**Background**
Households with hard floors, rugs and pets want one machine that vacuums and mops daily without attention. We make household appliances on our own moulding and assembly lines, and need a robot vacuum cleaner that also mops. It serves our existing dock, which charges it, empties its dust, refills its water and wets its mops. We plan 300,000 a year.

**Goals**
- Pass under furniture 90 mm above the floor and find its way there as well as in open, dark rooms.
- Turn round between table legs 420 mm apart.
- Sweep to within 20 mm of a room corner; mop to within 5 mm of a wall on one side.
- At least 20 kPa of suction at the fan and 0.25 m/s of travel.
- Scrub the floor, pressing on it with at least 7 N.
- On carpet with 15 mm pile, keep the belly and all wet cloths clear of the pile.
- Cross single door thresholds of 15 mm.
- Hold 240 ml of dust and 50 ml of water.
- Run 75 minutes at rated power and recharge within 3 hours.
- Notice stairs and anything it touches ahead or at the side.
- Whatever collects hair or dirt comes out without tools.

**Constraints**
- Mass up to 5 kg, empty.
- Supply 14.4 V; rated power 65 W.
- Dust, long hair, splashes and wet floors, indoors.
- Dock interfaces, all at the robot's rear:
  - two contacts of 18 x 12 mm, 88 mm apart, centred 54 mm above the floor, giving 20 V and 3 A
  - dust port 34 mm wide and 33 mm high, centred 80 mm left of the centre line and 50.5 mm above the floor
  - water inlet on the centre line, 41 mm above the floor

# The design

**What 90 mm of height and 4.5 kg decide**

I plan for 4.5 kg, so 44 N. If the two drive wheels carry all of it, each takes 22 N; that is my load case for arms and axles. The round body is 350 mm wide, 353 long and 79.8 high.

The ranging head conflicts with that height. To see all round, its beam must pass over the deck, at 87.5 mm, which puts the cap at 97.8. A fixed turret therefore fails the 90 mm limit. The lidar sinks by 18 mm instead. Lowered, it sees only through an opening at the rear, so the front camera and a side laser guide the robot under furniture.

**Placing the large pieces**

The battery and main board lie in front, the brush crosses the middle, and the mop fills the rear under a raised shelf. The dust bin sits left of centre, the fan beside it on the right, and the water tank at the left rear.

The edge mop stands 16 mm out of the round outline at the right rear, to reach 2 mm from the body's side. That costs almost no room: about the wheel axis it sweeps a radius of 187 mm, and the nose already sweeps 186.

**Wheels that drop freely and also lift the body**

Each 70 mm wheel hangs on a trailing arm 57 mm long, with the motor on the pivot axis. Three gear stages give 48/12 x 48/12 x 47/13 = 58:1, so 5,000 rpm becomes 0.3 m/s. The drive gives 0.2 N m per wheel, or 11 N from both. Mopping drag is about 8 N x 0.6 = 5 N.

To raise the body, each arm turns down 31.2 degrees, which gives 30 mm. A screw or rigid link would hold the wheel up when the floor falls away. A cord goes slack, so a small winch pulls the arm by a cord and a spring presses the wheel down with 8 N. Lifting starts at (22 - 8) N x 57 mm = 0.8 N m. At the full drop the spring has slackened to about 2 N, so it ends at (22 - 2) N x 51 mm = 1.0 N m; the winch is rated for 1.1 at the arm.

The caster drops 15 mm on an M4 screw. At 20 N and 26% efficiency that takes 9 mN m of the motor's 15, and the thread locks itself.

**A brush that sheds hair**

One long roller held at both ends leaves wound hair no way off. I use two half rollers, each carried at its outer end, with a 12 mm gap between them and twisted blades that lead to it. With 5 N at mid-roller, 41 mm from the inner bearing, the bearings 10 mm apart carry about 25 and 20 N, which is little for a 688.

A 385-size motor drives them at 48/12 x 22/12 = 7.3:1, about 1,300 rpm and 0.05 N m. The deck floats about its cross shaft, and a winch lifts the rollers 18 mm. About 5 N at 53 mm is 0.27 N m, against 1 N m available. One roller seats on a hexagon and the other on a pentagon, so they cannot be swapped.

**Corners and walls**

The side brush sits on an arm that swings 69 degrees. A torsion spring holds it out and yields at 1.6 N at the brush, 0.06 N m at the pivot; the swing drive is rated for 0.35. The edge mop has its own gear motor and screw lift, and its foam gives way at a wall.

**Scrubbing**

A flat brushless motor turns a double eccentric of 1.2 mm, which shakes two pads in opposition by 2.4 mm, 4,000 times a minute. Friction takes about 8 N x 0.6 x 4.8 mm / 2π = 3.7 mN m. With the guides I estimate 5.4 of the motor's 6, still to be tested.

Two springs and the mop's own weight give the 8 N. Lifting against them takes about 12 N; the winch gives 30. The pads are glass-filled PBT, which does not swell when wet.

**Sinking the lidar**

Springs raise the carriage, so it yields when pushed down. A crank of 9 mm radius draws it down against about 9 N at most, or 0.08 N m, and its motor is rated for 0.12.

**Making 300,000 a year**

Nearly every structural piece is injection moulded:
- chassis, bottom cover and wheel housings in glass-filled polypropylene
- arms and brush deck in glass-filled nylon
- top shell and bumper in PC-ABS; bin in clear PC
- small gears and drums mostly in acetal

Moulding asks for even walls, here mostly 1.8 to 2.8 mm (the bottom cover has 3, the chassis floor 3.6), draft of 0.6 to 1.2 degrees and filleted inside corners. The long guide bores are drilled: draft over the caster's 37 mm sleeve would widen it by 0.8 mm, against 0.2 of wanted play. The second wheel gear is sintered bronze and the keyed gears sintered steel. Seals and cloths are die cut.

The top shell's sprue leaves a stub that has to be clipped off, as does the first gear's. I accept that extra step.

**Bought parts, power and leads**

Motors, fan, pump, pack, sensors, bearings, screws and most pins are bought. The pack holds 14.4 V x 6.4 Ah = 92 Wh. At full suction the fan alone takes 55 of the 65 W, so the controller slows it down when brush, mop and electronics all run.

Leads run from plugs along the board's edges, those for the rear past both sides of the bin well, with slack at each lift. The top shell has one lead, long enough to plug in while the shell hangs above the chassis.

**Order of assembly and service**

Drives, brush unit, side brush, mop frame and lidar are built aside. They go into the chassis from above, except for the mop frame and edge carriage, which go in from below. Fan, bin well, ducts, tank and rear panel follow, then board, bumper, optics and top shell. Battery and bottom cover close the underside. Rollers, guard, caster, side brush and mops go on last, and come off again by hand.

**Check against the brief**

- Height: met, 79.8 mm with the lidar down. Finding its way there: to be tested, since the lidar then sees only rearward. Open, dark rooms: to be tested; the raised lidar brings its own light and sees over the deck.
- Turning room: met, about 375 mm across the circle that the edge mop sweeps, or 384 at the side brush's hub when that is swung out; its bristles reach further, but bend.
- Corner: met, 81 mm from the hub less 65 of bristle = 16 mm, with nose and side touching. Wall: met, 2 mm with the side touching it.
- Suction: met by the fan's rating, 22 kPa, though not with everything else at full load, which leaves 19 at most. Even with the mop off it falls short of 20 while the brush is fully loaded: 20 kPa takes 55 x (20/22)^1.5 = 48 W, and electronics and brush leave 65 - 17 = 48 before the wheels and the brush motor's losses. That stays open: it takes a more efficient fan, or the buyer's word on whether 20 kPa must hold at full load. Speed: met, 0.3 m/s.
- Pressing force: 8 N by estimate; to be tested.
- Carpet, belly: to be tested. With the body raised the nose stands about 20 mm above the wheels' contact, only 5 more than the pile, and the wheels sink in. The caster fork stays down with its wheel. If the wheels sink over 5 mm, the caster's 15 mm stroke must grow.
- Carpet, cloths: met with the body raised, when both mops hang over 40 mm up. With the body down the edge mop's 10 mm misses, and the main mop's 17.5 leaves little for wheels that sink in.
- Threshold: to be tested, and my weakest point. The bumper passes over 15 mm and a 27.5 degree ramp lifts the nose. Once the belly, 8.5 mm up, lies on the threshold, the caster's wheel alone would still face about 8.5 mm of edge with a radius of only 11. So the cheeks of its fork run out ahead of the wheel as runners, which continue the nose's slope from the belly down to 2 mm above the floor, where the wheel's rim takes over; how they slide through pile has to be tested. At the drive wheels torque suffices: 22 N x 29 mm = 0.63 N m, against a peak of 0.9. But on a smooth tyre the edge asks for a friction of 29/20 = 1.4, and plain rubber won't grip that well. So the tyres have lugs right across, 3 mm high with gaps of 5 mm. The edge sinks 5/(20/29 + 29/20) = 2.3 mm into a gap, and the next lug comes down on top of the threshold, almost 3 mm in, where it carries the weight without that friction. How the lugs take well rounded edges has to be tested, and their noise on hard floors too. Last, the edge mop, lifted only 10 mm, strikes the threshold: it needs more lift, or the arms must raise the body there.
- Dust: met, about 270 ml. Water: met, about 62 ml below the overflow pipe.
- Running time: met with a new pack, 92/65 h = 85 minutes; below 81 Wh, 88% of new, it misses, so the pack must be replaced by then or get cells of more than 3.2 Ah. Charging: 6.4 Ah at 3.1 A is 2.1 hours plus the tail; to be tested. It uses nearly all of the dock's 60 W.
- Stairs and contact: four cliff sensors and a floating bumper with two switches; to be tested.
- Service without tools: met for bin, filter, rollers, caster, mops and side brush. Missed for the drive wheels, which wind up hair too: their hubs are screwed on and must be made to come off by hand. A magnet and stud, as on the rollers, hold the side brush's hub, since a screw would need a driver; whether it stays on when the bristles snag in a rug has to be tested.
- Mass: 4.5 kg by estimate; to be weighed.
- Supply: met, 14.4 V. Rated power: met by a limit in the controller. With everything at full load, fan 55 W, electronics 10, mop motor 4 and brush 7 at the rollers would make 76 W before the wheels and the brush motor's losses, so the controller holds the fan back to what the others leave of 65, at most 65 - 21 = 44 W. Suction then falls to 22 x (44/55)^(2/3) = 19 kPa or less.
- Dock interfaces: met as drawn, with contacts of 18 x 12 mm, 88 apart and 54 up; port 34 x 33, 80 left and 50.5 up; inlet central, 41 up.
- Dust, hair, splashes and wet floors: to be tested. The shelf is open round the shaker motor, which needs a splash boot if water gets in.

design.py (build123d, millimetres) builds the pieces and their assembly, and ends with product, the parts list, where each made piece names the folder of its shop programs. Its other words: bodies: what moves as one, the first standing still; joins: how the copies of a body hold; joints: a tree, each at 0 in the pose drawn; stops: copies that meet at the end of a range; loops: pins that close a linkage; couples: gears, screws, belts and cables; followers: pushed along until they touch; rolls: how it runs on the floor; springs: their two ends; cables: drawn only; order: each copy with the way it comes from, and how far; show: about six seconds of the product at work; along: threaded on before the wire is fixed; bends: pressed aside as the other moves; limbs: a latch, tab or flap that bends as part of its piece; yearly: how many are made in a year; spec: the ratings, loads, sizes and flows of such a product; drives: what moves each axis; tools: tool points with their payload. Part 1 of 5:

FILE: design.py
"""Robot vacuum and mop with a sinking lidar."""
import functools
import math

from build123d import *


# Moulding
DRAFT, LOW_DRAFT = 0.6, 1.2  # degrees, on tall and on low walls
WALL = 2.4
THIN = 1.8
ROOT, THIN_ROOT = 1, 0.8  # fillets in inside corners and at the foot of walls and posts
SHUT_OFF, LEAST_SHUT_OFF = 4, 3  # degrees, of an edge along which the mould's halves shut on each other
VESTIGE = 0.6  # room for what is left of a gate
PLAY = 0.2  # across a running fit
GRIP = 0.04  # interference of a press fit; what is pressed in is also knurled, keyed or shut in
FOAM = 1.5  # of a seal that is squeezed to 1
MAGNET_SEAT = 6.1  # for a glued magnet of 6 x 2
SIDES = (1, -1)  # left, right

# Screws
BIG, BIG_PILOT, BIG_CLEAR, BIG_BOSS = 2.6, 2.05, 2.9, 5.8
SMALL, SMALL_PILOT, SMALL_CLEAR, SMALL_BOSS = 2.2, 1.7, 2.5, 4.8
GUIDE_D, GUIDE_L, GUIDE_HEAD, GUIDE_SLEEVE = 4, 41, (7, 1.5), 7.4
GUIDE_BORE, GUIDE_SLOT = GUIDE_D + PLAY, 1  # of two guides, the second is a slot that is so much longer; all are greased
LONG_PIN, SHORT_PIN, PIN_TOP = 60, 45, 76  # dowel pins without a head: what rides on them lifts off once the top shell is off
SHELL_SLOT, LID_SLOT = 2, 0.5  # the top shell and each gear lid sit on one pin, and meet the others in slots that are so much longer
SPRING_D, SPRING_WIRE, SPRING_FREE = 10, 0.6, 60  # mop (8 N on the floor, with its weight) and lidar

# Body
BODY_R = 175
TOP = 79.8
RIM_Z = 78.8
DECK_Z, CEILING = 77, 74.2
DECK_R = 161
SKIRT_Z, SKIRT_Y = 18, 11
SKIRT_BEVELS = (25, 21)  # degrees, behind the skirt's front and rear ends: the mould parts across the wall there, and so leans by nearly 3
MOP_CUT_Y, MOP_CUT_Z = 52, 26
REAR_STEP_Y, REAR_LOW, REAR_STEP = 140, 23, 3.5  # the skirt and the mop's rim step down at the rear
PANEL_R, PANEL_Y = 166.5, -50
MICROPHONES = [(-22, -129), (22, -129), (0, -91)]
EYE_Y, EYE = -147, (16, 9)  # upward distance sensor
LIGHT_STRIP = (114, 2.4)  # in the seam between the panels
LIGHT_LEAD = (-12, -83)  # where its lead passes the shell
COVER_MAGNETS = [(0, -34), (157, 3), (-157, 3), (70, 147), (-70, 147)]
GATE_PEG, CLOCK_PEG, KEY_PEGS = (0, -62), (110, -62), [(-16, -110), (16, -110)]  # locate the front panel and the key board
REAR_HALF, REAR_TOP, REAR_EDGE_R = 56, 65, 165
PORT_X, PORT_Z = (63, 97), (34, 67)  # emptying port
PORT_TAB = 4
GRILLE_X, GRILLE_Z, GRILLE_PITCH, GRILLE_ROWS = -98, 29, (8, 4), 11
CONTACT_X, CONTACT_Z, CONTACT, CONTACT_T, CONTACT_LEG = 44, 54, (18, 12), 0.4, 7
REAR_BAND = (60, 11)  # sunk between the contacts
RECEIVER, RECEIVER_X, RECEIVER_Y, REFILL_Z = (14, 9), 25, 167.4, 41
PANEL_SCREW, PANEL_EAR_Z, PANEL_PROP_X = (13, 156), 54, 52
SIDE_LASER, LASER_BOX, LASER_BACK = (30, 60), (9.9, 13.9, 8), -160  # y, z
LASER_SCREW, LASER_PEG, LASER_SEAT = (-160.5, 40.5), (-164.5, 28), SIDE_LASER[1] - LASER_BOX[1] / 2
COVER_AT, COVER_TURN = (-148, 180), 39.4

# Bumper
BUMPER_Y, BUMPER_END, BUMPER_TRAVEL = -1.5, 3, 4
BUMPER_FLOAT, BUMPER_VEE, BUMPER_YAW = 3, 30, 0.7  # to either side; the angle of the flanks that centre it; degrees at half its travel
BUMPER_TOP, BUMPER_STEP, LIP_Z, LIP_R, LIP_END = 75, 42.5, 23, 176.5, -31
BRUSH_GAP_AT, BRUSH_GAP_HALF, BRUSH_GAP_Z = -138, 62, 32
FRONT_TABS = [(26, -157), (-26, -157)]
SIDE_TABS = [(160, -13), (-160, -13)]
TAB_TOP = 20
BUMP_SPRING_X, BUMP_SPRING_Y, BUMP_SPRING_Z = 68, (-158, -145), 25
FLAG_ROOT, FLAG_L, FLAG_Z, FLAG_TRIP, FLAG_GAP = (60.5, -157), 9, (52, 67), 1.2, 8  # the flags point inward at 45 degrees, so that a hit from the side trips its own switch
BEZEL, BEZEL_Z, BEZEL_R, BEZEL_RIBS = (110, 43), 46, 11, 10
WINDOW, WINDOW_Z, WINDOW_Y = (80, 26), 50, -164.5
TRIM, TRIM_Z, TRIM_T = (77, 12.5), 44.5, 0.6
CAMERA_X, LASER_X = -21, 19
OPTICS_POSTS, OPTICS_Z = [(42, -143), (-42, -143)], 46

# Chassis
BELLY, FLOOR, DISH_R, DISH_Z = 11.5, 15.1, 169, 17.6
RIB, WALL_TOP, CORE_DEEP = 2.4, 66, 9  # a post's core is at most so many times as deep as wide
PILOT_AT, PILOT_D = (1, 0), 8  # carries the sprue, and locates the bottom cover
STEP_Y, SHELF, SHELF_UNDER, SHELF_R = 48, 31, 28.4, 160
CORNER_BLOCK = (162, 39)
TOWER_TOP = 67
TOWERS = [(108, -74), (-108, -74), (69, -124), (20, 88), (42, 147), (-42, 147), (-119, 95)]
CLIFF_SENSORS = [(54, -136), (-54, -136), (134, -79), (-134, -79)]
CLIFF, SPEAKER, CARPET = (14, 8, 8), (20, 8), (16, 10)  # plan and height
SPEAKER_AT, CARPET_AT, KEEPER_GAP = (110, -97), (89, -120), 3.2
BATTERY, BATTERY_AT, BATTERY_ROOF = (135, 37, 37), (12, -88.5), 51.6
COVER_SCREWS = [(-65, -76), (89, -77), (89, -99), (-30, -116), (56, -120), (76, 38), (-59, 20)]
COVER_T, BATTERY_PLUG = 3, (62, -95.5)  # the pins of a side-entry JST VH socket, 8.5 high, under the board
COVER_R, COVER_HALF, COVER_NOSE = 158, 78, (4.8, 0.5)  # width and land of the bevel that carries the chassis's ramp on, so that the nose rides up a threshold
BOARD, BOARD_R, BOARD_AT, BOARD_Z, BOARD_T = (180, 68), 4, (2, -80), 62, 1.6
BOARD_SCREWS = [(-50, -102), (74, -102), (-50, -74), (74, -74)]
COMPUTER, COMPUTER_HIGH, COMPUTER_AT, SPREADER = (30, 30), 3.2, (2, -80), (152, 46, 4)
ANTENNA, ANTENNA_SCREW, ANTENNA_PEG, ANTENNA_Z = (9, 20), (78.5, -128.5), (78.5, -116), 50  # clear of the board's copper
LIDAR_SWITCH, MOP_SWITCH, BIN_SWITCH = (21, 138, 39), (-22, 81, 35), (-49.8, 24.6, 56)  # each on its post
SPREADER_SCREWS, SPREADER_HOLE, SPREADER_Z = [(-36, -80), (40, -80)], 7, BOARD_Z + BOARD_T + COMPUTER_HIGH + 0.8
SOCKETS = {  # the edge that each faces, and its place along it
    "right arm": ("rear", -79), "edge mop": ("rear", -64), "brush motor": ("rear", -51), "brush winch": ("rear", -39), "fan": ("rear", -24), "mop": ("rear", -7), "lidar": ("rear", 10),
    "rear": ("rear", 56), "dock": ("rear", 70), "left arm": ("rear", 83), "left wheel": ("left", -66), "speaker": ("left", -82), "left floor": ("left", -96), "right wheel": ("right", -66), "right floor": ("right", -90),
    "side brush": ("front", -62), "right front": ("front", -44), "optics": ("front", -16), "keys": ("front", 0), "caster": ("front", 15), "left front": ("front", 52)}

# Gears: module, teeth, profile shift
PINION = (0.5, 12, 0.3)
FIRST_BIG, FIRST_SMALL = (0.5, 48, -0.3), (0.6, 12, 0.3)
FIRST_RECESS = (19, 7, 1)  # outer and inner diameter, depth; the gate lies in it
SECOND_BIG, SECOND_SMALL = (0.6, 48, -0.3), (0.8, 13, 0.3)
WHEEL_GEAR = (0.8, 47, -0.3)
TRAIN_GEAR = (0.6, 22, 0)
SWING_PINION, SECTOR = (0.8, 12, 0.3), (0.8, 40, -0.3)
TRAIN_STEP = TRAIN_GEAR[0] * TRAIN_GEAR[1]

# Gear motor of the N20 pattern
N20, N20_GEARS, N20_CAN, N20_BACK, N20_SHAFT, N20_FLAT, N20_HOLES = (12, 10), 9, 24, 30, 3, 2.5, 4.5
CLAMP_EAR, CLAMP_BACK = 10, 4.75
BRACKET_EARS, BRIDGE_EAR, BRIDGE_T = [(12, 7), (12, -7)], 10.5, 2.5
DRUM_R, DRUM_FLANGE, DRUM_JOURNAL = 4, 12, 4  # to the middle of the cord; across
DRUM_START, DRUM_END, DRUM_TIP = 3.4, 11, 14  # from the motor's face
SCREW_LEAD, SCREW_MOTOR_Z, NUT_TOP = 0.7, 41.5, 38

# Drive wheels
WHEEL_R, AXLE_Y, ARM_X, ARM_L, ARM_WIDE = 35, 8, 132, 57, 18
PIVOT_Z = SHELF
ARM_RISE = math.degrees(math.asin((WHEEL_R - PIVOT_Z) / ARM_L))
PIVOT_Y = AXLE_Y - ARM_L * math.cos(math.radians(ARM_RISE))
ARM_DROP = 31.2  # raises the body by 30
FIRST_AT, SECOND_AT = 15, 33
ARM_SCREWS, ARM_SINK = [(-10.4, 0), (40.5, 16.4), (40.5, -16.4)], 0.4
HUB_D = 54
HORN_R, HORN_ANGLE = 35, 101
WELL_X, WELL_Y = (111, 152.2), (-64.4, 45.8)
HOUSING_SCREWS = [(119, -71), (157.5, -33), (104.5, 36), (157.5, 30)]
HOUSING_ROOF, ROOF_END, GUARD_RING_TOP = 58.5, -34.6, 71.5  # the horn meets the roof's end at the full drop
WINCH_BAY = (131.6, 31)  # the corner of the walls that shut the winch's motor off from the wheel
WHEEL_WINCH, SPRING_POST, DROP_SWITCH = (140.5, 38.5), (142.5, 26), (122, -56)
WHEEL_SPRING_D, WHEEL_SPRING_WIRE, WHEEL_SPRING_FREE = 8, 1, 56  # 8 N at the wheel, which carries 9 N while the mop presses

# Caster
CASTER_Y, CASTER_R, CASTER_TRAIL, CASTER_LIFT = -132, 11, 7, 15
CASTER_GUIDES, CASTER_SCREW = [(34, CASTER_Y), (-26, CASTER_Y)], (23, CASTER_Y)  # the long guide stands next to the screw
CASTER_SEAT, STEM_Z, STEM_BORE_Z = 21, (24.4, 59.4), (32, 54)
CASTER_SLEEVE_Z = (CASTER_SEAT + CASTER_LIFT, CEILING - 0.8)

# Main brush
ROLLER_Y, ROLLER_Z, ROLLER_R, ROLLER_L = -40, 19.5, 19.4, 71
BRUSH_ARM = 4 * TRAIN_STEP
BRUSH_PIVOT_Y = ROLLER_Y + BRUSH_ARM
BRUSH_LIFT, BRUSH_FLOAT = 20, 1  # degrees: 18 mm up, and 1 mm down to follow the floor
DRIVES, DRIVE_END = {1: (6, 3.8), -1: (5, 3.9)}, -14.8  # corners and their radius: a hexagon for the left roller, a pentagon for the right
TUNNEL_R, TUNNEL_RIM, CASE_X, CASE_DEEP = 22.3, 6, 81.5, 11.7
OUTLET_ANGLE, OUTLET_R = 50, 22
BOOT_ENDS, BOOT_FOLD, BOOT_WALL, BOOT_BEAD = (16, 13), 6.5, 1.5, 0.9  # the wall is measured along the fold's plane
REDUCER_AT = (0, 10.4)
BRUSH_MOTOR_ANGLE = 30
CASE_SCREWS = [(-11.2, -2), (BRUSH_ARM + 13, 0)]
TOWER_SCREW, CORD_EYE = (26.5, 24), (2, 32)
TRUNNION_X, CAP_SCREW_Y = 76, 22.5
BRUSH_WINCH, BRUSH_STOP_Y = (-75, 35.5, 44), 31.3
GUARD_HOOK_X, GUARD_LEDGE, GUARD_CATCH, GUARD_Z = 55, 20, 0.8, 3.6
GUARD_NOSE, GUARD_MOUTH = (-65.6, 9), 30  # y, z of the ramp's upper end, which lies above the bottom cover
LATCH_LEGS, LATCH_T, LATCH_TOP, LATCH_BAR = (-17.2, -13.2), 1.2, 22, (11, 13.5)  # the guard's hairpin latches

# Side brush
SIDE_PIVOT, SIDE_ARM = (-72, -124), 3 * TRAIN_STEP
SIDE_ANGLE, SIDE_SWING, SIDE_LIFT = 165, (-48, 21), 3.5
TUFT_R, TUFT_ANGLE = 65, 228
SIDE_CASE_Z, SIDE_LID_Z, SIDE_MOTOR_Z, SWING_MOTOR_Z = 16, 24, 28.2, 37.5
SIDE_HUB_TOP, SECTOR_Z, SIDE_GIVE = 58, (25.8, 29.8), 35  # the arm folds back so many degrees against its spring
RAMP_R, RAMP_SWING, PEG_D, PEG_TIP = 13, (-47, -1), 3, 12.3  # two ramps, opposite each other, lift the arm between these angles
GIVE_R, GIVE_WIRE, GIVE_TURNS, GIVE_PITCH, GIVE_LEG, GIVE_PRELOAD = 5.5, 1, 4.5, 1.1, 10.5, 60  # 1.6 N at the brush
SIDE_SCREWS = [(19.8, 8.4), (33, -8.4)]

# Bin, as seated
BIN_UP = 52
BIN_PLAN = [(-38, -18), (97, -18), (97, 92), (47, 92), (34, 77), (-7, 77), (-38, 46)]
BIN_SIDE = [(-18, 62), (-5.5, 40.5), (4, 40.5), (18, 33)]  # y, z of the underside
BIN_BAND, BIN_RIM, LID_Z, BIN_TOP = 60, 70.5, 71.5, 77
INLET_HALF, INLET_Z = 21, (43.6, 52.6)
OUTLET_Y, OUTLET_Z = (51, 73), (59.3, 68)
EMPTY_X, EMPTY_Z = (69.5, 88.5), (40.5, 54)
FILTER_Y, DIVIDER_X = (20, 32), 33
FILTER_END, FILTER_MAGNET = -35, (sum(FILTER_Y) / 2, 59.5)  # y, z: it faces the bin's Hall switch across 7
HINGE_X, HINGE_Y, HINGE_Z = (70, 96), 89.2, (LID_Z + BIN_TOP) / 2
LATCH_X, CATCH_Z, THUMB_X, FINGER_AT = 43, 64.5, 18, (47, 60)
LATCH_TAB, LATCH_POCKET = 5, (15, 11)  # under the catch; room for a fingertip behind it
SIDE_COVER = [(-4, 43), (6, 43), (20, 36), (20, 58), (-13, 58)]
WELL_SCREWS, WELL_POST_Z, WELL_OUT = [(-20, 32), (65, 32)], 26, 3.4

# Fan and water
FAN_AT, FAN_R, FAN_Z = (-80, 78), 30, (34, 56.5)
DUCT_Z, DUCT_SCREWS = 57.5, [(-45.5, 45.4), (-41, 93)]
HOOD_POST, HOOD_TOP = (-93, 124), 72
TANK_X, TANK_Y, TANK_Z, TANK_SCREWS = 101.5, 51, (35, 66), [(107, 55.5), (107, 112)]
TANK_PORTS, TANK_VENT, TANK_WALL = [(116, 100), (124, 80)], (145, 62), 2  # for 70 ml
OVERFLOW_AT, PROBE_AT = (108.5, 98), (132, 64)
PUMP_AT, PUMP_SCREW, PUMP_EAR_Z, HOSE_Z = (48, 130), (54, 144.5), 58, 70

# Mop, as lowered
MOP_UP, MOP_LIFT, MOP_FLOAT = 10, 18, 2
MOP_R, MOP_Y, MOP_RIM_R, MOP_RIM_Z, CLOTH = 171.5, 50, 162, 16, 3
MOP_GRIP_ANGLE, MOP_GRIP, GRIP_SCREW_ANGLES = 28, (22, 9), (5.5, 10.5)
MOP_SEAM_Y, MOP_SEAM_Z, BEAD_Y, BEAD_D = 55.5, 6.2, 62, 2.8
GRIP_SEAT, GRIP_BOSS_Z = 14.7, 13.2
FRAME_Z = (8.6, 10.2)
MOP_GUIDES, MOP_MAGNETS = [(56, 110), (-56, 110)], [(40, 68), (-40, 68), (22, 142), (-22, 142)]
SHAKER_AT, SHAKER_Z, SHAKE, SHAKER_SHAFT = (0, 128), 13, 1.2, 5.5
ECCENTRIC_TIP, ECCENTRIC_FLANGE, ECCENTRIC_STEP = CLOTH + VESTIGE, 6.5, 0.4  # the tip carries the gate
SHAKER_BEARINGS = {1: (7, 11, 3), -1: (3, 6, 2.5)}  # bore, outside, width: an MR117 rolls in the left pad's slot and an MR63 in the right one's
SHAKER_BEARING_Z, YOKE_LEAD = {1: ECCENTRIC_FLANGE + ECCENTRIC_STEP, -1: ECCENTRIC_TIP}, 2.5
PAD_X, PAD_Y = (24, 96), (96, 124)
PAD_PROUD, PAD_PLAY = 0.5, 0.3  # the pads stand below the carrier, and so take the springs' force
KEEPER_X, KEEPER_Y, KEEPER_Z = (34, 86), (89, 134), (6.6, 8)
MOP_WINCH, NOZZLE_AT, DRIP_X = (-6.5, 104, 36), (2, 86.5), 54
DOME_Z, MOP_BORE_Z, MOP_ROCK = 42, (40, 50), 4  # the guides flare by so many degrees, so that the mop rocks over an edge

# Edge mop, as lowered
EDGE_AT, EDGE_R, EDGE_LIFT, EDGE_PRESS = (-147, 74.5), 26, 10, 2  # it reaches to 2 from the body's side
EDGE_SCREW, EDGE_GUIDE, EDGE_GUIDE_TOP = (-121.5, 62), (-133, 60), 51.5
EDGE_FOAM, EDGE_DISC_R, EDGE_PLATE_Z, EDGE_MOTOR_Z = 6, 18, 18.2, 22

# Lidar, as lowered
LIDAR_AT, LIDAR_LIFT = (0, 122), 18
CAP_D, TURRET_D = 53, 47
CARRIAGE_Z = (47, 49)
LIDAR_GUIDES, LIDAR_SLEEVE_Z, LIDAR_MOTOR = [(-30.5, 118), (-30.5, 147)], (35, 55.8), (34, 110)  # the crank presses between the guides
TURRET_SCREW_ANGLES, TURRET_SCREW_R = (90, 205, 270), 26.5
BELT_Z, BELT_R = 53, (19, 3.2)
SPIGOT_TOP, CROWN_R, CROWN_TOP, CROWN_TEETH, COIL = 56.6, (8.4, 9.6), 62, 15, (12, 3.5)
LIDAR_CRANK = (-44.5, 128, CARRIAGE_Z[1] + 2 + LIDAR_LIFT / 2)


# ---------------------------------------------------------------- sketches and features

def polar(r, angle, about=(0, 0)):
    return about[0] + r * math.cos(math.radians(angle)), about[1] + r * math.sin(math.radians(angle))


def both(spots):
    """The left-hand spots and their right-hand twins."""
    return [(side * x, y) for side in SIDES for x, y in spots]


def rect(x0, x1, y0, y1, r=0):
    with BuildSketch() as s, Locations(((x0 + x1) / 2, (y0 + y1) / 2)):
        RectangleRounded(abs(x1 - x0), abs(y1 - y0), r) if r else Rectangle(abs(x1 - x0), abs(y1 - y0))
    return s.sketch


def tile(size, at=(0, 0), r=0, grow=0):
    return rect(at[0] - size[0] / 2 - grow, at[0] + size[0] / 2 + grow, at[1] - size[1] / 2 - grow, at[1] + size[1] / 2 + grow, r + grow if r else 0)


def discs(d, *spots):
    with BuildSketch() as s, Locations(*(spots or [(0, 0)])):
        Circle(d / 2)
    return s.sketch


def outline(*points, r=0):
    area = sum(a[0] * b[1] - a[1] * b[0] for a, b in zip(points, points[1:] + points[:1]))
    with BuildSketch() as s:
        Polygon(*(points if area > 0 else points[::-1]), align=None)
        if r:
            fillet(s.vertices(), r)
    return s.sketch


def link(a, da, b, db=None):
    """Two circles and the tangents between them."""
    db = db or da
    way = math.degrees(math.atan2(b[1] - a[1], b[0] - a[0]))
    spread = math.degrees(math.acos((da - db) / 2 / math.dist(a, b)))
    with BuildSketch() as s:
        with BuildLine():
            ThreePointArc(polar(da / 2, way + spread, a), polar(-da / 2, way, a), polar(da / 2, way - spread, a))
            Line(polar(da / 2, way - spread, a), polar(db / 2, way - spread, b))
            ThreePointArc(polar(db / 2, way - spread, b), polar(db / 2, way, b), polar(db / 2, way + spread, b))
            Line(polar(db / 2, way + spread, b), polar(da / 2, way + spread, a))
        make_face()
    return s.sketch


def inset(points, by):
    """The corners of an anticlockwise polygon whose sides are moved inward."""
    out = []
    for a, b, c in zip(points[-1:] + points[:-1], points, points[1:] + points[:1]):
        m, n = (Vector(p[1] - q[1], q[0] - p[0]).normalized() for p, q in ((a, b), (b, c)))
        shift = (m + n) * (by / (1 + m.dot(n)))
        out.append((b[0] + shift.X, b[1] + shift.Y))
    return out


def hexagon(across_flats):
    return outline(*(polar(across_flats / math.sqrt(3), 60 * k) for k in range(6)))


def wedge(r, start, end):
    """A slice of a disc, anticlockwise between two angles."""
    with BuildSketch() as s:
        with BuildLine():
            Polyline(polar(r, end), (0, 0), polar(r, start))
            ThreePointArc(polar(r, start), polar(r, (start + end) / 2), polar(r, end))
        make_face()
    return s.sketch


def d_shape(grow=0):
    """The 3 mm shaft with its flat."""
    return discs(N20_SHAFT + 2 * grow) & rect(-5, N20_FLAT - N20_SHAFT / 2 + grow, -5, 5)


def teeth(gear):
    """An involute spur gear of 20 degrees, with a tooth on +x."""
    module, count, shift = gear
    pitch, pressure = module * count / 2, math.radians(20)
    base, root, tip = pitch * math.cos(pressure), pitch + (shift - 1.25) * module, pitch + (shift + 0.9) * module
    involute = lambda r: math.sqrt((r / base) ** 2 - 1) - math.acos(base / r)
    thick = module * (math.pi / 2 + 2 * shift * math.tan(pressure) - 0.1)
    half = lambda r: math.degrees(thick / 2 / pitch + involute(pitch) - involute(max(r, base)))
    edges = []
    for k in range(count):
        at = 360 * k / count
        rise, fall = ([polar(r, at + way * half(r)) for r in (root, pitch, tip)] for way in (-1, 1))
        edges += [Edge.make_three_point_arc(*rise), Edge.make_line(rise[2], fall[2]), Edge.make_three_point_arc(*fall[::-1]), Edge.make_line(fall[0], polar(root, at + 360 / count - half(root)))]
    return Sketch([Face(Wire(edges))])


def meshed(driver, angle, driven, toward):
    """The angle at which a gear meshes with a driver that stands at angle; toward is the way from the driver to it."""
    return toward + 180 + 180 / driven[1] - (angle - toward) * driver[1] / driven[1]


def prism(sketch, z0, z1, draft=DRAFT):
    """The sketch at z0, drawn out to z1 and narrowing by the draft."""
    solids = []
    for face in sketch.faces():
        solid = Solid.extrude(face.translate((0, 0, z0)), (0, 0, z1 - z0))
        if draft:
            solid = solid.draft([f for f in solid.faces() if abs(f.normal_at().Z) < 0.5], Plane((0, 0, z0), z_dir=(0, 0, z1 - z0)), draft)
        solids.append(solid)
    return solids[0] if len(solids) == 1 else Part(solids)


def across(sketch, x0, x1):
    """A sketch of (y, z), drawn out along x."""
    return prism(sketch, x0, x1, 0).transform_shape(Plane.YZ.reverse_transform)


def along(sketch, y0, y1, draft=0):
    """A sketch of (x, z), drawn out along y."""
    return prism(sketch, -y0, -y1, draft).transform_shape(Plane.XZ.reverse_transform)


def turned(*profile, at=(0, 0), r=0):
    """A profile of (radius, z), turned about an upright axis."""
    section = Plane.XZ * outline(*profile, r=r).face()
    return Solid.revolve(section, 360, Axis.Z).rotate(Axis.Z, 91).translate((*at, 0))


def pad(sketch, z0, z1, draft=DRAFT):
    add(prism(sketch, z0, z1, draft))


def pocket(sketch, z0, z1, draft=DRAFT):
    add(prism(sketch, z0, z1, draft), mode=Mode.SUBTRACT)


def footed(standing, z, r=ROOT):
    """Walls or posts as they rise from the level z, with a fillet round their foot."""
    solids = []
    for solid in standing.solids():
        box = solid.bounding_box()
        bed = prism(tile(tuple(box.size), tuple(box.center()), grow=5), z, z - math.copysign(TOP, box.center().Z - z), 0)
        whole = solid.fuse(bed).solid()
        floor = whole.faces().filter_by_position(Axis.Z, z - 0.001, z + 0.001).filter_by(Plane.XY)
        solids.append(whole.fillet(r, [edge for edge in floor.edges() if edge not in bed.edges()]).cut(bed).solid())
    return Part(solids)


def stand(sketch, z0, z1, draft=DRAFT):
    """A pad with a fillet at its foot."""
    add(footed(prism(sketch, z0, z1, draft), z0))


def rounded(room, mouth, r=ROOT):
    """A room with its corners rounded, but for those round its mouth at that level."""
    return Part([solid.fillet(r, [edge for edge in solid.edges() if abs((edge @ 0.5).Z - mouth) > 0.001]) for solid in room.solids()])


def walls(outer, inner, z0, z1, r=THIN_ROOT):
    """The walls of a case on its floor z0, with a fillet inside."""
    add(prism(outer, z0, z1, LOW_DRAFT) - rounded(prism(inner, z0, z1, -LOW_DRAFT), z1, r))


def bore(d, spots, z0, z1):
    pocket(discs(d, *spots), z0, z1, DRAFT if abs(z1 - z0) > 8 else 0)


def cut(*solids):
    add([s for solid in solids for s in solid.solids()], mode=Mode.SUBTRACT)


def keep(solid):
    add(solid, mode=Mode.INTERSECT)


def lead_in(d, spots, z, way, size=0.4):
    """A chamfer at the mouth z of holes that run that way."""
    cut(*(Solid.make_cone(d / 2 + size, d / 2 - 0.2, size + 0.2, Plane((*spot, z), z_dir=(0, 0, way))) for spot in spots))


def seats(d, spots, z0, z1):
    """Holes that take a pressed pin or bush from z0."""
    d -= min(GRIP, round(d / 110, 2))
    pocket(discs(d, *spots), z0, z1, 0)
    lead_in(d, spots, z0, 1 if z1 > z0 else -1, 0.3)


def guide_bores(hole, z0, z1, draft=DRAFT):
    """Running holes whose two cores meet in the middle."""
    for z in (z0, z1):
        pocket(hole, (z0 + z1) / 2, z, -draft)


def slot(d, spot, datum, longer):
    """A slot that points at the datum, or a disc at the datum itself."""
    way = math.degrees(math.atan2(spot[1] - datum[1], spot[0] - datum[0]))
    return discs(d, spot) if spot == datum else link(polar(-longer / 2, way, spot), d, polar(longer / 2, way, spot))


def socket(d, spot, datum, longer, z0, z1, lead=0.3):
    """A blind hole or slot, with its lead-in at z0, for a pin that stands in another piece."""
    pocket(slot(d, spot, datum, longer), z0, z1, 0)
    pocket(slot(d + 2 * lead, spot, datum, longer), z0, z0 + lead + 0.2, 45)


def guide_slot(spots):
    """A slot for the second of two guides, which points at the first."""
    return slot(GUIDE_BORE, spots[1], spots[0], GUIDE_SLOT)


def guide_holes(spots):
    return discs(GUIDE_BORE, spots[0]) + guide_slot(spots)


def grown(d, height):
    """The root of a drafted boss that is d across at its end."""
    return d + 2 * abs(height) * math.tan(math.radians(DRAFT))


def bosses(spots, z0, z1, d=BIG_BOSS, pilot=BIG_PILOT, deep=7.4, foot=False):
    """Screw bosses that grow from z0 to z1, with or without a fillet at the foot."""
    (stand if foot else pad)(discs(grown(d, z1 - z0), *spots), z0, z1)
    bore(pilot, spots, z1, z1 - math.copysign(deep, z1 - z0))


def small_bosses(spots, z0, z1, foot=False):
    bosses(spots, z0, z1, SMALL_BOSS, SMALL_PILOT, 5.6, foot)


def flipped(part, about):
    with BuildPart() as p:
        add(part.mirror(about))
    return p.part


def tube(outside, inside, length):
    with BuildPart() as p:
        pad(discs(outside) - discs(inside), 0, length, 0)
    return p.part


# ---------------------------------------------------------------- skin

def skirt_skin(under=0):
    """All that lies within the skirt's outer face, or that far under it."""
    return turned((0, SKIRT_Z - 1), (BODY_R - under, SKIRT_Z - 1), (BODY_R - 0.6 - under, TOP), (0, TOP))


def bumper_skin(under=0):
    return turned((0, SKIRT_Z - 1), (BODY_R - under, SKIRT_Z - 1), (BODY_R - 0.6 - under, TOP), (0, TOP), at=(0, BUMPER_Y))


def bumper_inside(under=0):
    return turned((0, SKIRT_Z - 1), (171.9 - under, SKIRT_Z - 1), (172.5 - under, TOP), (0, TOP), at=(0, BUMPER_Y))


def bin_plan(by=0, r=3):
    return outline(*inset(BIN_PLAN, by), r=r)


def flag_spot(along_flag, aside=2):
    """A spot beside the left flag of the bumper; the switch stands aside of it, as the flag also moves sideways."""
    return polar(aside, 45, polar(along_flag, 135, FLAG_ROOT))


def shell_ports():
    """What the two side cores of the top shell sweep."""
    slots = [(GRILLE_X + GRILLE_PITCH[0] * (k + row % 2 / 2), GRILLE_Z + GRILLE_PITCH[1] * row) for row in range(GRILLE_ROWS) for k in range(5 - row % 2)]
    rear = along(rect(*PORT_X, *PORT_Z, r=4) + [tile((6, 2), at, r=0.9) for at in slots], 130, 190)
    return rear, across(tile((10, 14), SIDE_LASER, r=2), -190, -165)


def skirt_bevels():
    """The inner edges of the skirt's four ends, bevelled from the full wall at the foot to nothing under the deck."""
    lean, land, bevels = math.tan(math.radians(DRAFT)), BODY_R - 0.2, []
    front, rear = SKIRT_Y - (TOP - SKIRT_Z) * lean, REAR_HALF - (TOP - REAR_LOW) * lean
    ends = [((math.sqrt(land ** 2 - front ** 2), front), -SKIRT_BEVELS[0], -3, SKIRT_Z), ((rear, math.sqrt(land ** 2 - rear ** 2)), 90 + SKIRT_BEVELS[1], 3, REAR_LOW)]
    for corner, way, air, z in ends:
        bevel = prism(rect(-6, 2, 0, air).rotate(Axis.Z, way).translate((*corner, 0)), z, CEILING)
        bevels += [bevel, bevel.mirror(Plane.YZ)]
    return bevels


def make_top_shell(ports=True):
    with BuildPart() as p:
        corner = BODY_R - 0.55 - WALL  # chamfered inside
        add(turned((0, CEILING), (corner - ROOT, CEILING), (corner, CEILING - ROOT), (BODY_R - WALL, SKIRT_Z), (BODY_R - 0.4, SKIRT_Z), (BODY_R, SKIRT_Z + 0.4), (BODY_R - 0.56, RIM_Z - 1.2),
                   (BODY_R - 0.9, RIM_Z - 0.4), (BODY_R - 1.8, RIM_Z), (171.4, RIM_Z), (168, DECK_Z), (0, DECK_Z)))
        pocket(rect(-200, 200, -200, SKIRT_Y) - discs(2 * DECK_R), TOP, 0)  # room for the bumper
        pocket(rect(-REAR_HALF, REAR_HALF, 100, 200) - discs(2 * REAR_EDGE_R), TOP, 0)  # rear panel and the lidar's view
        cut(across(outline((MOP_CUT_Y, SKIRT_Z - 1), (200, SKIRT_Z - 1), (200, REAR_LOW), (REAR_STEP_Y + 1, REAR_LOW), (REAR_STEP_Y - 1, MOP_CUT_Z), (MOP_CUT_Y + 5, MOP_CUT_Z),
                           (MOP_CUT_Y + 2, MOP_CUT_Z - 2)), -200, 200))
        cut(*skirt_bevels())
        pad(discs(11, *COVER_MAGNETS), CEILING, CEILING - 1.6)
        wall = discs(2 * DECK_R - 0.6) - discs(2 * DECK_R - 6.8)  # behind the bumper
        pad(wall & rect(78, 200, -200, -70), CEILING, 26)
        pad(wall & rect(-200, -78, -200, -70), CEILING, 60)
        ribs = [rect(side * x - 0.7, side * x + 0.7, -120, -24) for side in SIDES for x in (46, 62, 80, 98)] + [rect(-98, 98, y - 0.7, y + 0.7) for y in (-24, -40, -56, -72)]
        pad(Sketch() + ribs, CEILING, CEILING - 2.4, 0)
        bosses(TOWERS, CEILING, TOWER_TOP, foot=True)
        small_bosses(both([flag_spot(FLAG_L + FLAG_TRIP + 9)]), CEILING, CEILING - 4)
        pad(discs(4, GATE_PEG, CLOCK_PEG), DECK_Z, RIM_Z - VESTIGE)  # the sprue is clipped off the first
        pad(discs(2, *KEY_PEGS), CEILING, CEILING - 1.4, 0)
        datum, lidar_top = LIDAR_GUIDES[0], LIDAR_SLEEVE_Z[1] + LIDAR_LIFT  # the shell sits on the lidar's first guide and is clocked by the caster's
        for spot, play, low in ((datum, 0.1, lidar_top), (CASTER_GUIDES[0], 0.1, CEILING - 0.4), (LIDAR_GUIDES[1], PLAY, lidar_top), (SIDE_PIVOT, 0.8, SIDE_HUB_TOP + SIDE_LIFT + 0.2)):
            pad(slot(grown(GUIDE_D + play + 2.5, CEILING - low), spot, datum, SHELL_SLOT), CEILING, low)
            socket(GUIDE_D + play, spot, datum, SHELL_SLOT, low, PIN_TOP + 0.1, 0.6)
        pocket(bin_plan(-1, 4), DECK_Z, CEILING, 0)
        bore(CAP_D + 1.2, [LIDAR_AT], DECK_Z, CEILING)
        bore(9, COVER_MAGNETS, DECK_Z, DECK_Z - 1)
        bore(MAGNET_SEAT, COVER_MAGNETS, CEILING - 1.6, CEILING + 0.4)
        bore(2, MICROPHONES, DECK_Z, CEILING)
        pocket(tile((12, 6), (0, EYE_Y), r=2), DECK_Z, CEILING, 0)
        x, y = LIGHT_LEAD
        pocket(rect(x - 2, x + 2, y, PANEL_Y - 0.5), DECK_Z, DECK_Z - 0.9, 0)
        pocket(tile((4, 4), LIGHT_LEAD), DECK_Z, CEILING, 0)
        if ports:
            cut(*shell_ports())
    return p.part


def top_disc():
    return turned((0, DECK_Z), (PANEL_R, DECK_Z), (PANEL_R - 0.05, TOP - 0.8), (PANEL_R - 0.9, TOP), (0, TOP))


def make_front_panel():
    with BuildPart() as p:
        add(top_disc())
        pocket(rect(-200, 200, PANEL_Y, 200), TOP, DECK_Z, 2)
        pocket(tile((LIGHT_STRIP[0], 2 * LIGHT_STRIP[1]), (0, PANEL_Y)), TOP, DECK_Z, 2)
        pocket(guide_holes([GATE_PEG, CLOCK_PEG]), DECK_Z, RIM_Z, 0)
        bore(1.6, MICROPHONES, TOP, DECK_Z)
        pocket(tile(EYE, (0, EYE_Y), r=4), TOP, DECK_Z, 0)
    return p.part


def make_eye_window():
    high = TOP - DECK_Z - 0.2
    with BuildPart() as p:
        pad(tile(EYE, r=4, grow=-0.05), 0, high, 0)
        pocket(tile(EYE, r=4, grow=-0.9) - tile((0.9, EYE[1])), high, high - 0.5, 0)  # two panes, for the sender and the receiver
    return p.part


def make_rear_cover():
    with BuildPart() as p:
        add(top_disc())
        pocket(rect(-200, 200, -200, PANEL_Y + 0.5), TOP, DECK_Z, 2)
        bore(CAP_D + 1.2, [LIDAR_AT], TOP, DECK_Z)
        pad(discs(8.6, *COVER_MAGNETS), DECK_Z, DECK_Z - 0.9, 0)
        bore(MAGNET_SEAT, COVER_MAGNETS, DECK_Z - 0.9, DECK_Z + 1.1)
    return p.part


def brush_gap(grow=0):
    half, top = BRUSH_GAP_HALF + grow, BRUSH_GAP_Z + grow
    gap = across(outline((-half - 9, 0), (half + 9, 0), (half - 7, top), (7 - half, top), r=7), 140, 200)
    return gap.rotate(Axis.Z, BRUSH_GAP_AT).translate((0, BUMPER_Y, 0))


def bezel_outline(step=0, grow=0):
    """The bezel's edge, or one of the ribs that lead from there to the window."""
    blend = lambda a, b: a + (b - a) * step / BEZEL_RIBS
    return tile((blend(BEZEL[0], WINDOW[0] + 1), blend(BEZEL[1], WINDOW[1] + 1)), (0, blend(BEZEL_Z, WINDOW_Z)), r=blend(BEZEL_R, 3.5), grow=grow)


def bumper_opening():
    return along(bezel_outline(grow=0.1), -195, -161.5)


def tab_window():
    """The room of a post in the bumper's tab. The springs push its V against the post, which centres the bumper."""
    flank = BUMPER_FLOAT * math.tan(math.radians(BUMPER_VEE))
    ways = [(0, 0), (-BUMPER_FLOAT, -flank), (-BUMPER_FLOAT, -BUMPER_TRAVEL), (BUMPER_FLOAT, -BUMPER_TRAVEL), (BUMPER_FLOAT, -flank)]
    with BuildSketch() as s:
        add(outline(*ways))
        offset(amount=(BIG_BOSS + PLAY) / 2)
    return s.sketch


def bumper_rib(x, half, y, knee, top):
    """A rib inside the bumper whose end stands out farthest at the knee, where the mould parts."""
    under, over = (math.tan(math.radians(angle)) for angle in (SHUT_OFF, DRAFT))
    side = outline((-180, SKIRT_Z), (y - (knee - SKIRT_Z) * under, SKIRT_Z), (y, knee), (y - (top - knee) * over, top), (-180, top))
    return across(side, x - half - 1, x + half + 1) & prism(rect(x - half, x + half, -190, y + 5), SKIRT_Z, top) & bumper_skin(1)


def make_bumper(ports=True):
    at = (0, BUMPER_Y)
    with BuildPart() as p:
        add(turned((0, SKIRT_Z), (BODY_R, SKIRT_Z), (BODY_R - 0.24, BUMPER_STEP - 0.2), (BODY_R - 0.44, BUMPER_STEP), (BODY_R - 0.75, BUMPER_TOP), (0, BUMPER_TOP), at=at))
        lip = turned((0, SKIRT_Z), (LIP_R, SKIRT_Z), (LIP_R - 0.2, 38), (0, 38), at=at)
        add(lip & across(outline((-200, SKIRT_Z), (LIP_END, SKIRT_Z), (LIP_END - 5, LIP_Z), (-200, LIP_Z)), -200, 200).fuse(brush_gap(LIP_Z - SKIRT_Z)))
        cut(bumper_inside(), brush_gap())
        pocket(rect(-200, 200, BUMPER_END, 200), TOP, 0)
        within = bumper_skin(1)
        for x, y in FRONT_TABS:
            add(prism(rect(x - 9.5, x + 9.5, -180, y + 6, r=2), SKIRT_Z, TAB_TOP) & within)
        for x, y in SIDE_TABS:
            add(prism(rect(x - math.copysign(2, x), math.copysign(180, x), y - 10, y + 6, r=1), SKIRT_Z, TAB_TOP) & within)
        pocket(Sketch() + [tab_window().translate((*spot, 0)) for spot in FRONT_TABS + SIDE_TABS], TAB_TOP, SKIRT_Z, 0)
        for side in SIDES:
            (x, y), tip = FLAG_ROOT, flag_spot(FLAG_L - 0.8, 0)
            add(bumper_rib(side * x, 1.6, y - 0.4, *FLAG_Z))
            pad(link((side * x, y - 0.4), 1.6, (side * tip[0], tip[1])), *FLAG_Z)  # flag for the switch
            x, y = side * BUMP_SPRING_X, BUMP_SPRING_Y[0]
            add(bumper_rib(x, 1.3, y, BUMP_SPRING_Z - 2, BUMP_SPRING_Z + 4))  # the spring's seat
            pad(rect(x - 1, x + 1, y - 1, y + 2.5), BUMP_SPRING_Z - 2, BUMP_SPRING_Z + 2)  # and its pip
        if ports:
            cut(bumper_opening())
    return p.part


def make_bumper_ring():
    with BuildPart() as p:
        add(turned((165, BUMPER_TOP), (BODY_R - 1, BUMPER_TOP), (BODY_R - 0.5, BUMPER_TOP + 0.5), (BODY_R - 0.56, RIM_Z - 1.2), (BODY_R - 0.9, RIM_Z - 0.4), (BODY_R - 1.8, RIM_Z), (171.4, RIM_Z),
                   (170.6, DECK_Z - 0.3), (165.05, DECK_Z - 0.3), at=(0, BUMPER_Y)))
        add(turned((171, BUMPER_TOP), (171.1, BUMPER_TOP - 1.5), (172.25, BUMPER_TOP - 1.5), (172.35, BUMPER_TOP), at=(0, BUMPER_Y)))  # tongue
        pocket(rect(-200, 200, BUMPER_END, 200), TOP, 70)
    return p.part


def make_bumper_strip():
    (x, y), z = FRONT_TABS[0], TAB_TOP + 0.3
    with BuildPart() as p:
        pad(rect(-x - 9, x + 9, y - 6, y + 5, r=3), z, z + THIN)
        bore(BIG_CLEAR, FRONT_TABS, z, z + THIN)
    return p.part


def make_bumper_keeper():
    with BuildPart() as p:
        pad(rect(WELL_X[1] + 2.6 - SIDE_TABS[0][0], 7, -9.5, 9.5, r=1.5), 0, THIN)  # its inner edge lies along the wheel well
        bore(BIG_CLEAR, [(0, 0)], 0, THIN)
    return p.part


def bezel_floor(step, back=0):
    """All that lies behind the face of a rib: round as the bumper at the edge, flat at the window."""
    share = step / BEZEL_RIBS
    r, front = (BODY_R - 0.4) / (1.05 - share), (BUMPER_Y - BODY_R + 0.4) * (1 - share) + (WINDOW_Y - 1) * share + back
    return prism(discs(2 * r, (0, front + r)), 0, TOP, 0)


def make_bezel():
    with BuildPart() as p:
        add((along(bezel_outline(), -180, -150) & bumper_skin(0.3)) - bumper_inside(0.1))
        add((along(bezel_outline(grow=2), -180, -150) & bumper_inside(0.1)) - bumper_inside(THIN))  # gluing flange
        for step in range(2, BEZEL_RIBS + 1, 2):
            add((along(bezel_outline(step - 1, grow=1.7), -180, -150, LOW_DRAFT) & bumper_inside(1)) - bezel_floor(step, 2.4))
        for step in range(1, BEZEL_RIBS):
            cut(along(bezel_outline(step, grow=0.1), -180, -150, DRAFT) - bezel_floor(step))
        cut(along(bezel_outline(BEZEL_RIBS, grow=0.1), -180, WINDOW_Y, DRAFT), along(tile(WINDOW, (0, WINDOW_Z), r=3, grow=-1.8), WINDOW_Y, -150))
    return p.part


def make_sensor_window():
    with BuildPart() as p:
        pad(tile(WINDOW, r=3), 0, 2.1)
        pocket(tile(WINDOW, r=3, grow=-0.8), 2.1, 1.5, 0)  # leaves a frame
        lamp = (0, TRIM_Z - WINDOW_Z)
        pad(tile((16.6, 8.6), lamp, r=3.6) - tile((14, 6), lamp, r=2.3), 1.5, 2.7, 0)
    return p.part


def make_lens_trim():
    with BuildPart() as p:
        pad(tile(TRIM, r=2.5) - discs(9.5, (CAMERA_X, 0)) - tile((17, 9), r=3.8) - tile((16, 9), (LASER_X, 0), r=3), 0, TRIM_T, 0)
    return p.part


def make_rear_panel():
    width = along(rect(0.7 - REAR_HALF, REAR_HALF - 0.7, 0, TOP), 160, 180, DRAFT)
    with BuildPart() as p:
        add((width & skirt_skin()) - skirt_skin(WALL))
        keep(along(rect(-BODY_R, BODY_R, REAR_LOW + 0.1, REAR_TOP - 0.1), 160, 180))
        for side in SIDES:
            flange = along(rect(side * (REAR_HALF - 2.3), side * (REAR_HALF + 3), 36, REAR_TOP - 3), 170, 150, DRAFT) - skirt_skin(WALL + 1.7)  # lies behind the skirt
            add([flange & skirt_skin(WALL + 0.15), flange & width & skirt_skin(1)])
            x, y = side * PANEL_SCREW[0], PANEL_SCREW[1]
            ear = along(rect(x - 5, x + 5, PANEL_EAR_Z - 0.2, PANEL_EAR_Z + 2.2), 180, y - 4, 0.5)
            props = [along(rect(at - 1, at + 1, 36, top), 180, 150, 0.5) for at, top in ((x, PANEL_EAR_Z + 1), (side * PANEL_PROP_X, CONTACT_Z - CONTACT[1] / 2 - 2))]  # carry the dock's push to the chassis
            frame_ = along(tile(RECEIVER, (side * RECEIVER_X, REFILL_Z), r=2, grow=1.6), 180, RECEIVER_Y, DRAFT)
            add([solid & skirt_skin(1) for solid in (ear, frame_, *(prop - prism(discs(2 * SHELF_R), 0, PANEL_EAR_Z, 0) for prop in props))])
            pocket(link((x, y), BIG_CLEAR, (x, y - 6), BIG_CLEAR + 0.2), PANEL_EAR_Z - 1, PANEL_EAR_Z + 3, 0)
            facet = prism(tile((40, 20), (0, BODY_R - 1.2 + 10)), 0, TOP, 0).rotate(Axis.Z, -side * contact_angle())
            cut(facet & along(tile((CONTACT[0] + 2.6, CONTACT[1] + 2.6), (side * (CONTACT_X - 0.5), CONTACT_Z)), 150, 180))
            for way in SIDES:
                cut(along(tile((CONTACT[0] + 2, 1.6), (side * (CONTACT_X - 0.5), CONTACT_Z + way * CONTACT[1] / 2)), 150, 180))
            cut(along(tile(RECEIVER, (side * RECEIVER_X, REFILL_Z), r=2, grow=0.05), RECEIVER_Y - 1, 180, -DRAFT))
        cut(along(discs(8.1, (0, REFILL_Z)), 150, 180), along(tile(REAR_BAND, (0, CONTACT_Z), r=2), 150, 180) - skirt_skin(0.4))
    return p.part


def contact_angle():
    return math.degrees(math.asin(CONTACT_X / BODY_R))


def make_charge_contact():
    half, t = CONTACT[1] / 2, CONTACT_T
    with BuildPart() as p:
        section = rect(-half, half, -2 * CONTACT_LEG, t, r=2 * t) - rect(t - half, half - t, -3 * CONTACT_LEG, 0, r=t)
        add(across(section & rect(-half - 1, half + 1, -CONTACT_LEG, 1), -CONTACT[0] / 2, CONTACT[0] / 2))
    return p.part


def make_port_flap():
    with BuildPart() as p:
        add((along(rect(PORT_X[0] + 0.4, PORT_X[1] - 1.2, PORT_Z[0] + 0.4, PORT_Z[1] - 0.4, r=4), 130, 180) & skirt_skin(1.2)) - skirt_skin(WALL))
        tab = along(rect(PORT_X[0] + 6, PORT_X[1] - 6, PORT_Z[1] - 1.5, PORT_Z[1] + PORT_TAB), 130, 180)  # glued behind the skirt
        add((tab & skirt_skin(WALL)) - skirt_skin(WALL + 1))
    return p.part


# ---------------------------------------------------------------- chassis

def clamp_ears(at, way):
    """The screws of the clamp on a gear motor whose shaft points that way along x."""
    return [(at[0] - way * CLAMP_BACK, at[1] + k * CLAMP_EAR) for k in SIDES]


def bracket_ears(at):
    return [(at[0] + x, at[1] + y) for x, y in BRACKET_EARS]


def bridge_ears(at):
    return [(at[0], at[1] + side * BRIDGE_EAR) for side in SIDES]


SWING_MOTOR = (SIDE_PIVOT[0] + SECTOR[0] * (SECTOR[1] + SWING_PINION[1]) / 2, SIDE_PIVOT[1])
LYING_MOTORS = [(BRUSH_WINCH, -1), (MOP_WINCH, 1), (LIDAR_CRANK, 1)]
KEEPERS = [  # flange screws that hold the sensors and the speaker down, and the height of each
    ([(x, y + math.copysign(CLIFF[1] / 2 + KEEPER_GAP, abs(x) - 100)) for x, y in CLIFF_SENSORS], FLOOR + CLIFF[2]),
    ([polar(SPEAKER[0] / 2 + KEEPER_GAP, 180, SPEAKER_AT)], FLOOR + SPEAKER[1]), ([polar(CARPET[0] / 2 + KEEPER_GAP, 35, CARPET_AT)], FLOOR + CARPET[1])]
SWITCHES = {"lidar": LIDAR_SWITCH, "mop": MOP_SWITCH, "bin": BIN_SWITCH}
MOP_EYE = (MOP_SWITCH[0] - 5.5, MOP_SWITCH[1])  # where the switch looks down at the carrier

def ground(spot):
    """The underside of the chassis at a spot."""
    return SHELF_UNDER if spot[1] > STEP_Y else BELLY


def post(d, spot, top):
    """A post on the chassis; a tall one that stands free has a fillet at its foot."""
    solid, floor = prism(discs(d, spot), ground(spot), top), SHELF if spot[1] > STEP_Y else FLOOR
    free = math.hypot(*spot) + d / 2 + ROOT < SHELF_R - 0.5 and abs(spot[1] - STEP_Y) > d
    return footed(solid, floor) if free and top - floor > 10 else solid


def posts(*rows):
    """Screw posts on the chassis, cored from below. A row is the spots, their top and whether they take the big screw."""
    solids, holes = [], []
    for spots, top, big in rows:
        d, pilot, deep = (BIG_BOSS, BIG_PILOT, 7.4) if big else (SMALL_BOSS + 0.2, SMALL_PILOT, 5.6)
        for spot in spots:
            low = ground(spot)
            solids.append(post(grown(d, top - low), spot, top))
            holes.append(prism(discs(pilot, spot), top, top - deep, 0))
            if top - low > deep + 6:
                holes.append(prism(discs(grown(d - 3, top - low), spot), low, min(top - deep - 1.4, low + CORE_DEEP * (d - 2.4))))
    add(solids)
    cut(*holes)


def housing_ears(wide, side=1):
    """From each screw of a wheel housing into its well."""
    return Sketch() + [link((side * x, y), wide, (side * min(max(x, WELL_X[0] + 3), WELL_X[1] - 3), max(y, WELL_Y[0] + 3))) for x, y in HOUSING_SCREWS]


def side_brush_slot(d):
    path = [polar(SIDE_ARM, SIDE_ANGLE + swing, SIDE_PIVOT) for swing in (SIDE_SWING[0], -14, SIDE_SWING[1])]
    return link(path[0], d, path[1], d + 0.4) + link(path[1], d + 1, path[2], d)


def step_section(coves=False):
    """The wall between the floor and the shelf, alone or with the fillets that join it to them."""
    with BuildSketch() as s:
        add(outline((STEP_Y - 3.2, BELLY), (STEP_Y - 0.4, BELLY), (STEP_Y, SHELF), (STEP_Y - 2.8, SHELF)))
        if coves:
            add([rect(STEP_Y - 6, STEP_Y - 2, BELLY, FLOOR), rect(STEP_Y - 2, STEP_Y + 2, SHELF_UNDER, SHELF)])
            fillet(s.vertices().filter_by_position(Axis.X, STEP_Y - 4, STEP_Y + 1).filter_by_position(Axis.Y, FLOOR - 1, SHELF_UNDER + 1), ROOT)
    return s.sketch


def chassis_tray():
    """The floor, the raised shelf over the mop, and their walls and ribs."""
    with BuildPart() as p:
        add(turned((0, BELLY), (160, BELLY), (DISH_R, DISH_Z - 1.4), (DISH_R - 0.05, DISH_Z), (DISH_R - 3.4, DISH_Z), (159.4, FLOOR), (0, FLOOR)))
        pocket(rect(-200, 200, STEP_Y - 2, 200), BELLY, SHELF)
        add([across(step_section(), -170, 170) & prism(discs(2 * DISH_R + 1.6), BELLY, SHELF, SHUT_OFF), across(step_section(coves=True), -151, 151)])
        pad(discs(2 * SHELF_R) & rect(-200, 200, STEP_Y - 1.5, 200), SHELF, SHELF_UNDER)
        flank = discs(2 * DISH_R - 0.6) - discs(2 * DISH_R - 7.4)
        pad(flank & rect(-200, 200, -2, STEP_Y - 1.5), BELLY, 45, 0.5)
        add(prism(flank, BELLY, CEILING - 0.4, 0.5) & prism(rect(-200, 200, -1.5, 18), BELLY, CEILING))  # closes the gap behind the bumper
        pad(flank & (rect(79, 200, -200, -72) + rect(-200, 200, -52, -25)), BELLY, WALL_TOP, 0.5)
        rim = (discs(2 * DISH_R) - discs(2 * SHELF_R - 6.4)) & (rect(-56, -12, 0, 200) + rect(12, 62, 0, 200) + rect(-200, -116, 88, 200))
        add(footed(prism(rim, SHELF, 54), SHELF) & prism(discs(2 * SHELF_R - 0.4), SHELF, 54))
        stand((discs(2 * FAN_R + 6.4, FAN_AT) - discs(2 * FAN_R + 1.2, FAN_AT)) & (rect(-78, -40, 56, 120) + rect(-120, -78, 49, 76)), SHELF, 44)  # keeps the fan on its cradle
        pad(Sketch() + [rect(side * x - 0.9, side * x + 0.9, STEP_Y - 1, math.sqrt(155 ** 2 - x ** 2)) for side in SIDES for x in (72, 84, 96)], SHELF_UNDER, 26, 0)
        under_well = Sketch() + [rect(x - RIB / 2, x + RIB / 2, 18 - RIB / 2, STEP_Y - 2) for x in range(-32, 57, 11)] - tile((13, 13), WELL_SCREWS[0])
        stand(under_well + [rect(-33, 57, y - RIB / 2, y + RIB / 2) for y in (18, 39)], FLOOR, SHELF - 0.5)
        stand(Sketch() + [rect(x - RIB / 2, x + RIB / 2, -8 - RIB / 2, 8 + RIB / 2) for x in range(-32, 68, 11)] + [rect(-33, 68, y - RIB / 2, y + RIB / 2) for y in (-8, 0, 8)], FLOOR, WELL_POST_Z)
        pad(rect(97.6, 100.4, -32, 31) + rect(-100.4, -97.6, -32, STEP_Y - 2) + rect(-105, -99, 33.8, 38.2) + rect(81, 100, 29.6, 32.4), FLOOR, SHELF - 0.5, 0.5)  # round the brush's gear cases
        pad(rect(81, 102, -69.8, -66.6) + rect(-102, -57, -69.8, -66.6), FLOOR, 58, 0.5)  # parts the brush's bay from the front
        pad(Sketch() + [rect(x - RIB / 2, x + RIB / 2, STEP_Y + 4, math.sqrt((SHELF_R - 2) ** 2 - x ** 2)) for x in (115, 125, 135, 145)], SHELF, TANK_Z[0] - 0.1)  # under the tank
        front = [rect(82, 95, -89, -87), rect(123.5, 125.5, -110, -70), rect(95, 97, -91, -68), rect(57, 92, -111.2, -109.2), rect(77, 79, -143, -109),
                 rect(22, 24, CASTER_Y + BRIDGE_EAR, -109), rect(-24, -22, -118, -109), rect(95, 124, -85, -83)]
        stand((Sketch() + front) & discs(310), FLOOR, 34)

        # wheel wells
        for side in SIDES:
            well = prism(rect(side * (WELL_X[0] - 3), side * (WELL_X[1] + 2.4), WELL_Y[0] - 2.6, STEP_Y - 1.2), BELLY, PIVOT_Z)
            add([well, footed(well, FLOOR) & prism(rect(0, side * 143, -80, STEP_Y - 2), FLOOR, PIVOT_Z, 0)])
            pad(housing_ears(4.6, side), FLOOR, PIVOT_Z)  # ties the screw posts to the wall
            pocket(rect(side * WELL_X[0], side * WELL_X[1], *WELL_Y, r=ROOT), PIVOT_Z, BELLY, -DRAFT)
            x, y = WINCH_BAY
            pad(rect(side * x, side * (WELL_X[1] + 1), y, WELL_Y[1] + 0.6), PIVOT_Z, PIVOT_Z - 6.4)  # cup under the winch's motor
            pocket(rect(side * (x + THIN), side * WELL_X[1], y + THIN, WELL_Y[1], r=ROOT), PIVOT_Z, PIVOT_Z - 4.6)
            cut(across(discs(28 + PLAY, (PIVOT_Y, PIVOT_Z)), side * (WELL_X[0] - 4), side * (WELL_X[0] + 2)), across(discs(8 + PLAY, (PIVOT_Y, PIVOT_Z)), side * (WELL_X[1] - 2), side * (WELL_X[1] + 4)))

        # battery bay
        bay = prism(tile(BATTERY[:2], BATTERY_AT, r=1, grow=3.8), BELLY, BATTERY_ROOF)
        add([bay, footed(bay, FLOOR) & prism(rect(-200, 200, -200, -69), FLOOR, BATTERY_ROOF, 0)])
        cut(rounded(prism(tile(BATTERY[:2], BATTERY_AT, r=1, grow=0.7), BELLY, BATTERY_ROOF - 2.8), BELLY))
        x, y = BATTERY_PLUG
        pocket(rect(x - 40, x + 6, y - 10.5, y + 10.5, r=2), BATTERY_ROOF, BATTERY_ROOF - 2.8, 0)  # for the pack's plug and a finger

        # brush opening and the deck's seats
        for side in SIDES:
            pad(rect(side * (TRUNNION_X - 2), side * (TRUNNION_X + 2), BRUSH_PIVOT_Y - 7.5, CAP_SCREW_Y), FLOOR, ROLLER_Z)
            cut(across(discs(10 + PLAY, (BRUSH_PIVOT_Y, ROLLER_Z)), side * (TRUNNION_X - 3.3), side * (TRUNNION_X + 5)))
        pocket(rect(-97, 97, -66.5, -13.5) + [rect(side * 80, side * 97, -20, 29) + rect(side * (TRUNNION_X + 2.1), side * 90, BRUSH_PIVOT_Y - 6, BRUSH_PIVOT_Y + 6) for side in SIDES], FLOOR, BELLY, 0)
        pocket(latch_rooms(-9.3), FLOOR, BELLY, 0)
    return p.part


def latch_rooms(end):
    """Room behind the brush for the guard's latches."""
    return Sketch() + [rect(side * GUARD_HOOK_X - 8, side * GUARD_HOOK_X + 8, -20, end) for side in SIDES]


def side_ramp():
    """One of the side brush's ramps about its pivot, with its middle on +x: its bed, and the groove that is sunk into it."""
    half, top, r = (RAMP_SWING[1] - RAMP_SWING[0]) / 2, PEG_TIP + SIDE_LIFT, PEG_D / 2
    idle = half + SIDE_SWING[1] - RAMP_SWING[1] + 10
    slope = SIDE_LIFT / (2 * RAMP_R * math.sin(math.radians(half)))
    middle = PEG_TIP + r + SIDE_LIFT / 2 - r * math.hypot(1, slope)
    band = lambda wide, start, end: wedge(RAMP_R + wide / 2, start, end) - discs(2 * RAMP_R - wide)
    beds = [prism(band(6.4, -half - 14, idle + 6), BELLY + 1, PEG_TIP - 2, 0), prism(band(3.6, -half - 12, -8), FLOOR, top, 0)]
    low = PEG_TIP - 0.3
    over = across(outline(((middle - top - 1) / slope, top + 1), ((middle - low) / slope, low), (20, low), (20, top + 1)), 0, 20)
    return beds, prism(band(PEG_D + 1, -half - 13, idle), low - 1, top + 1, 0) & over
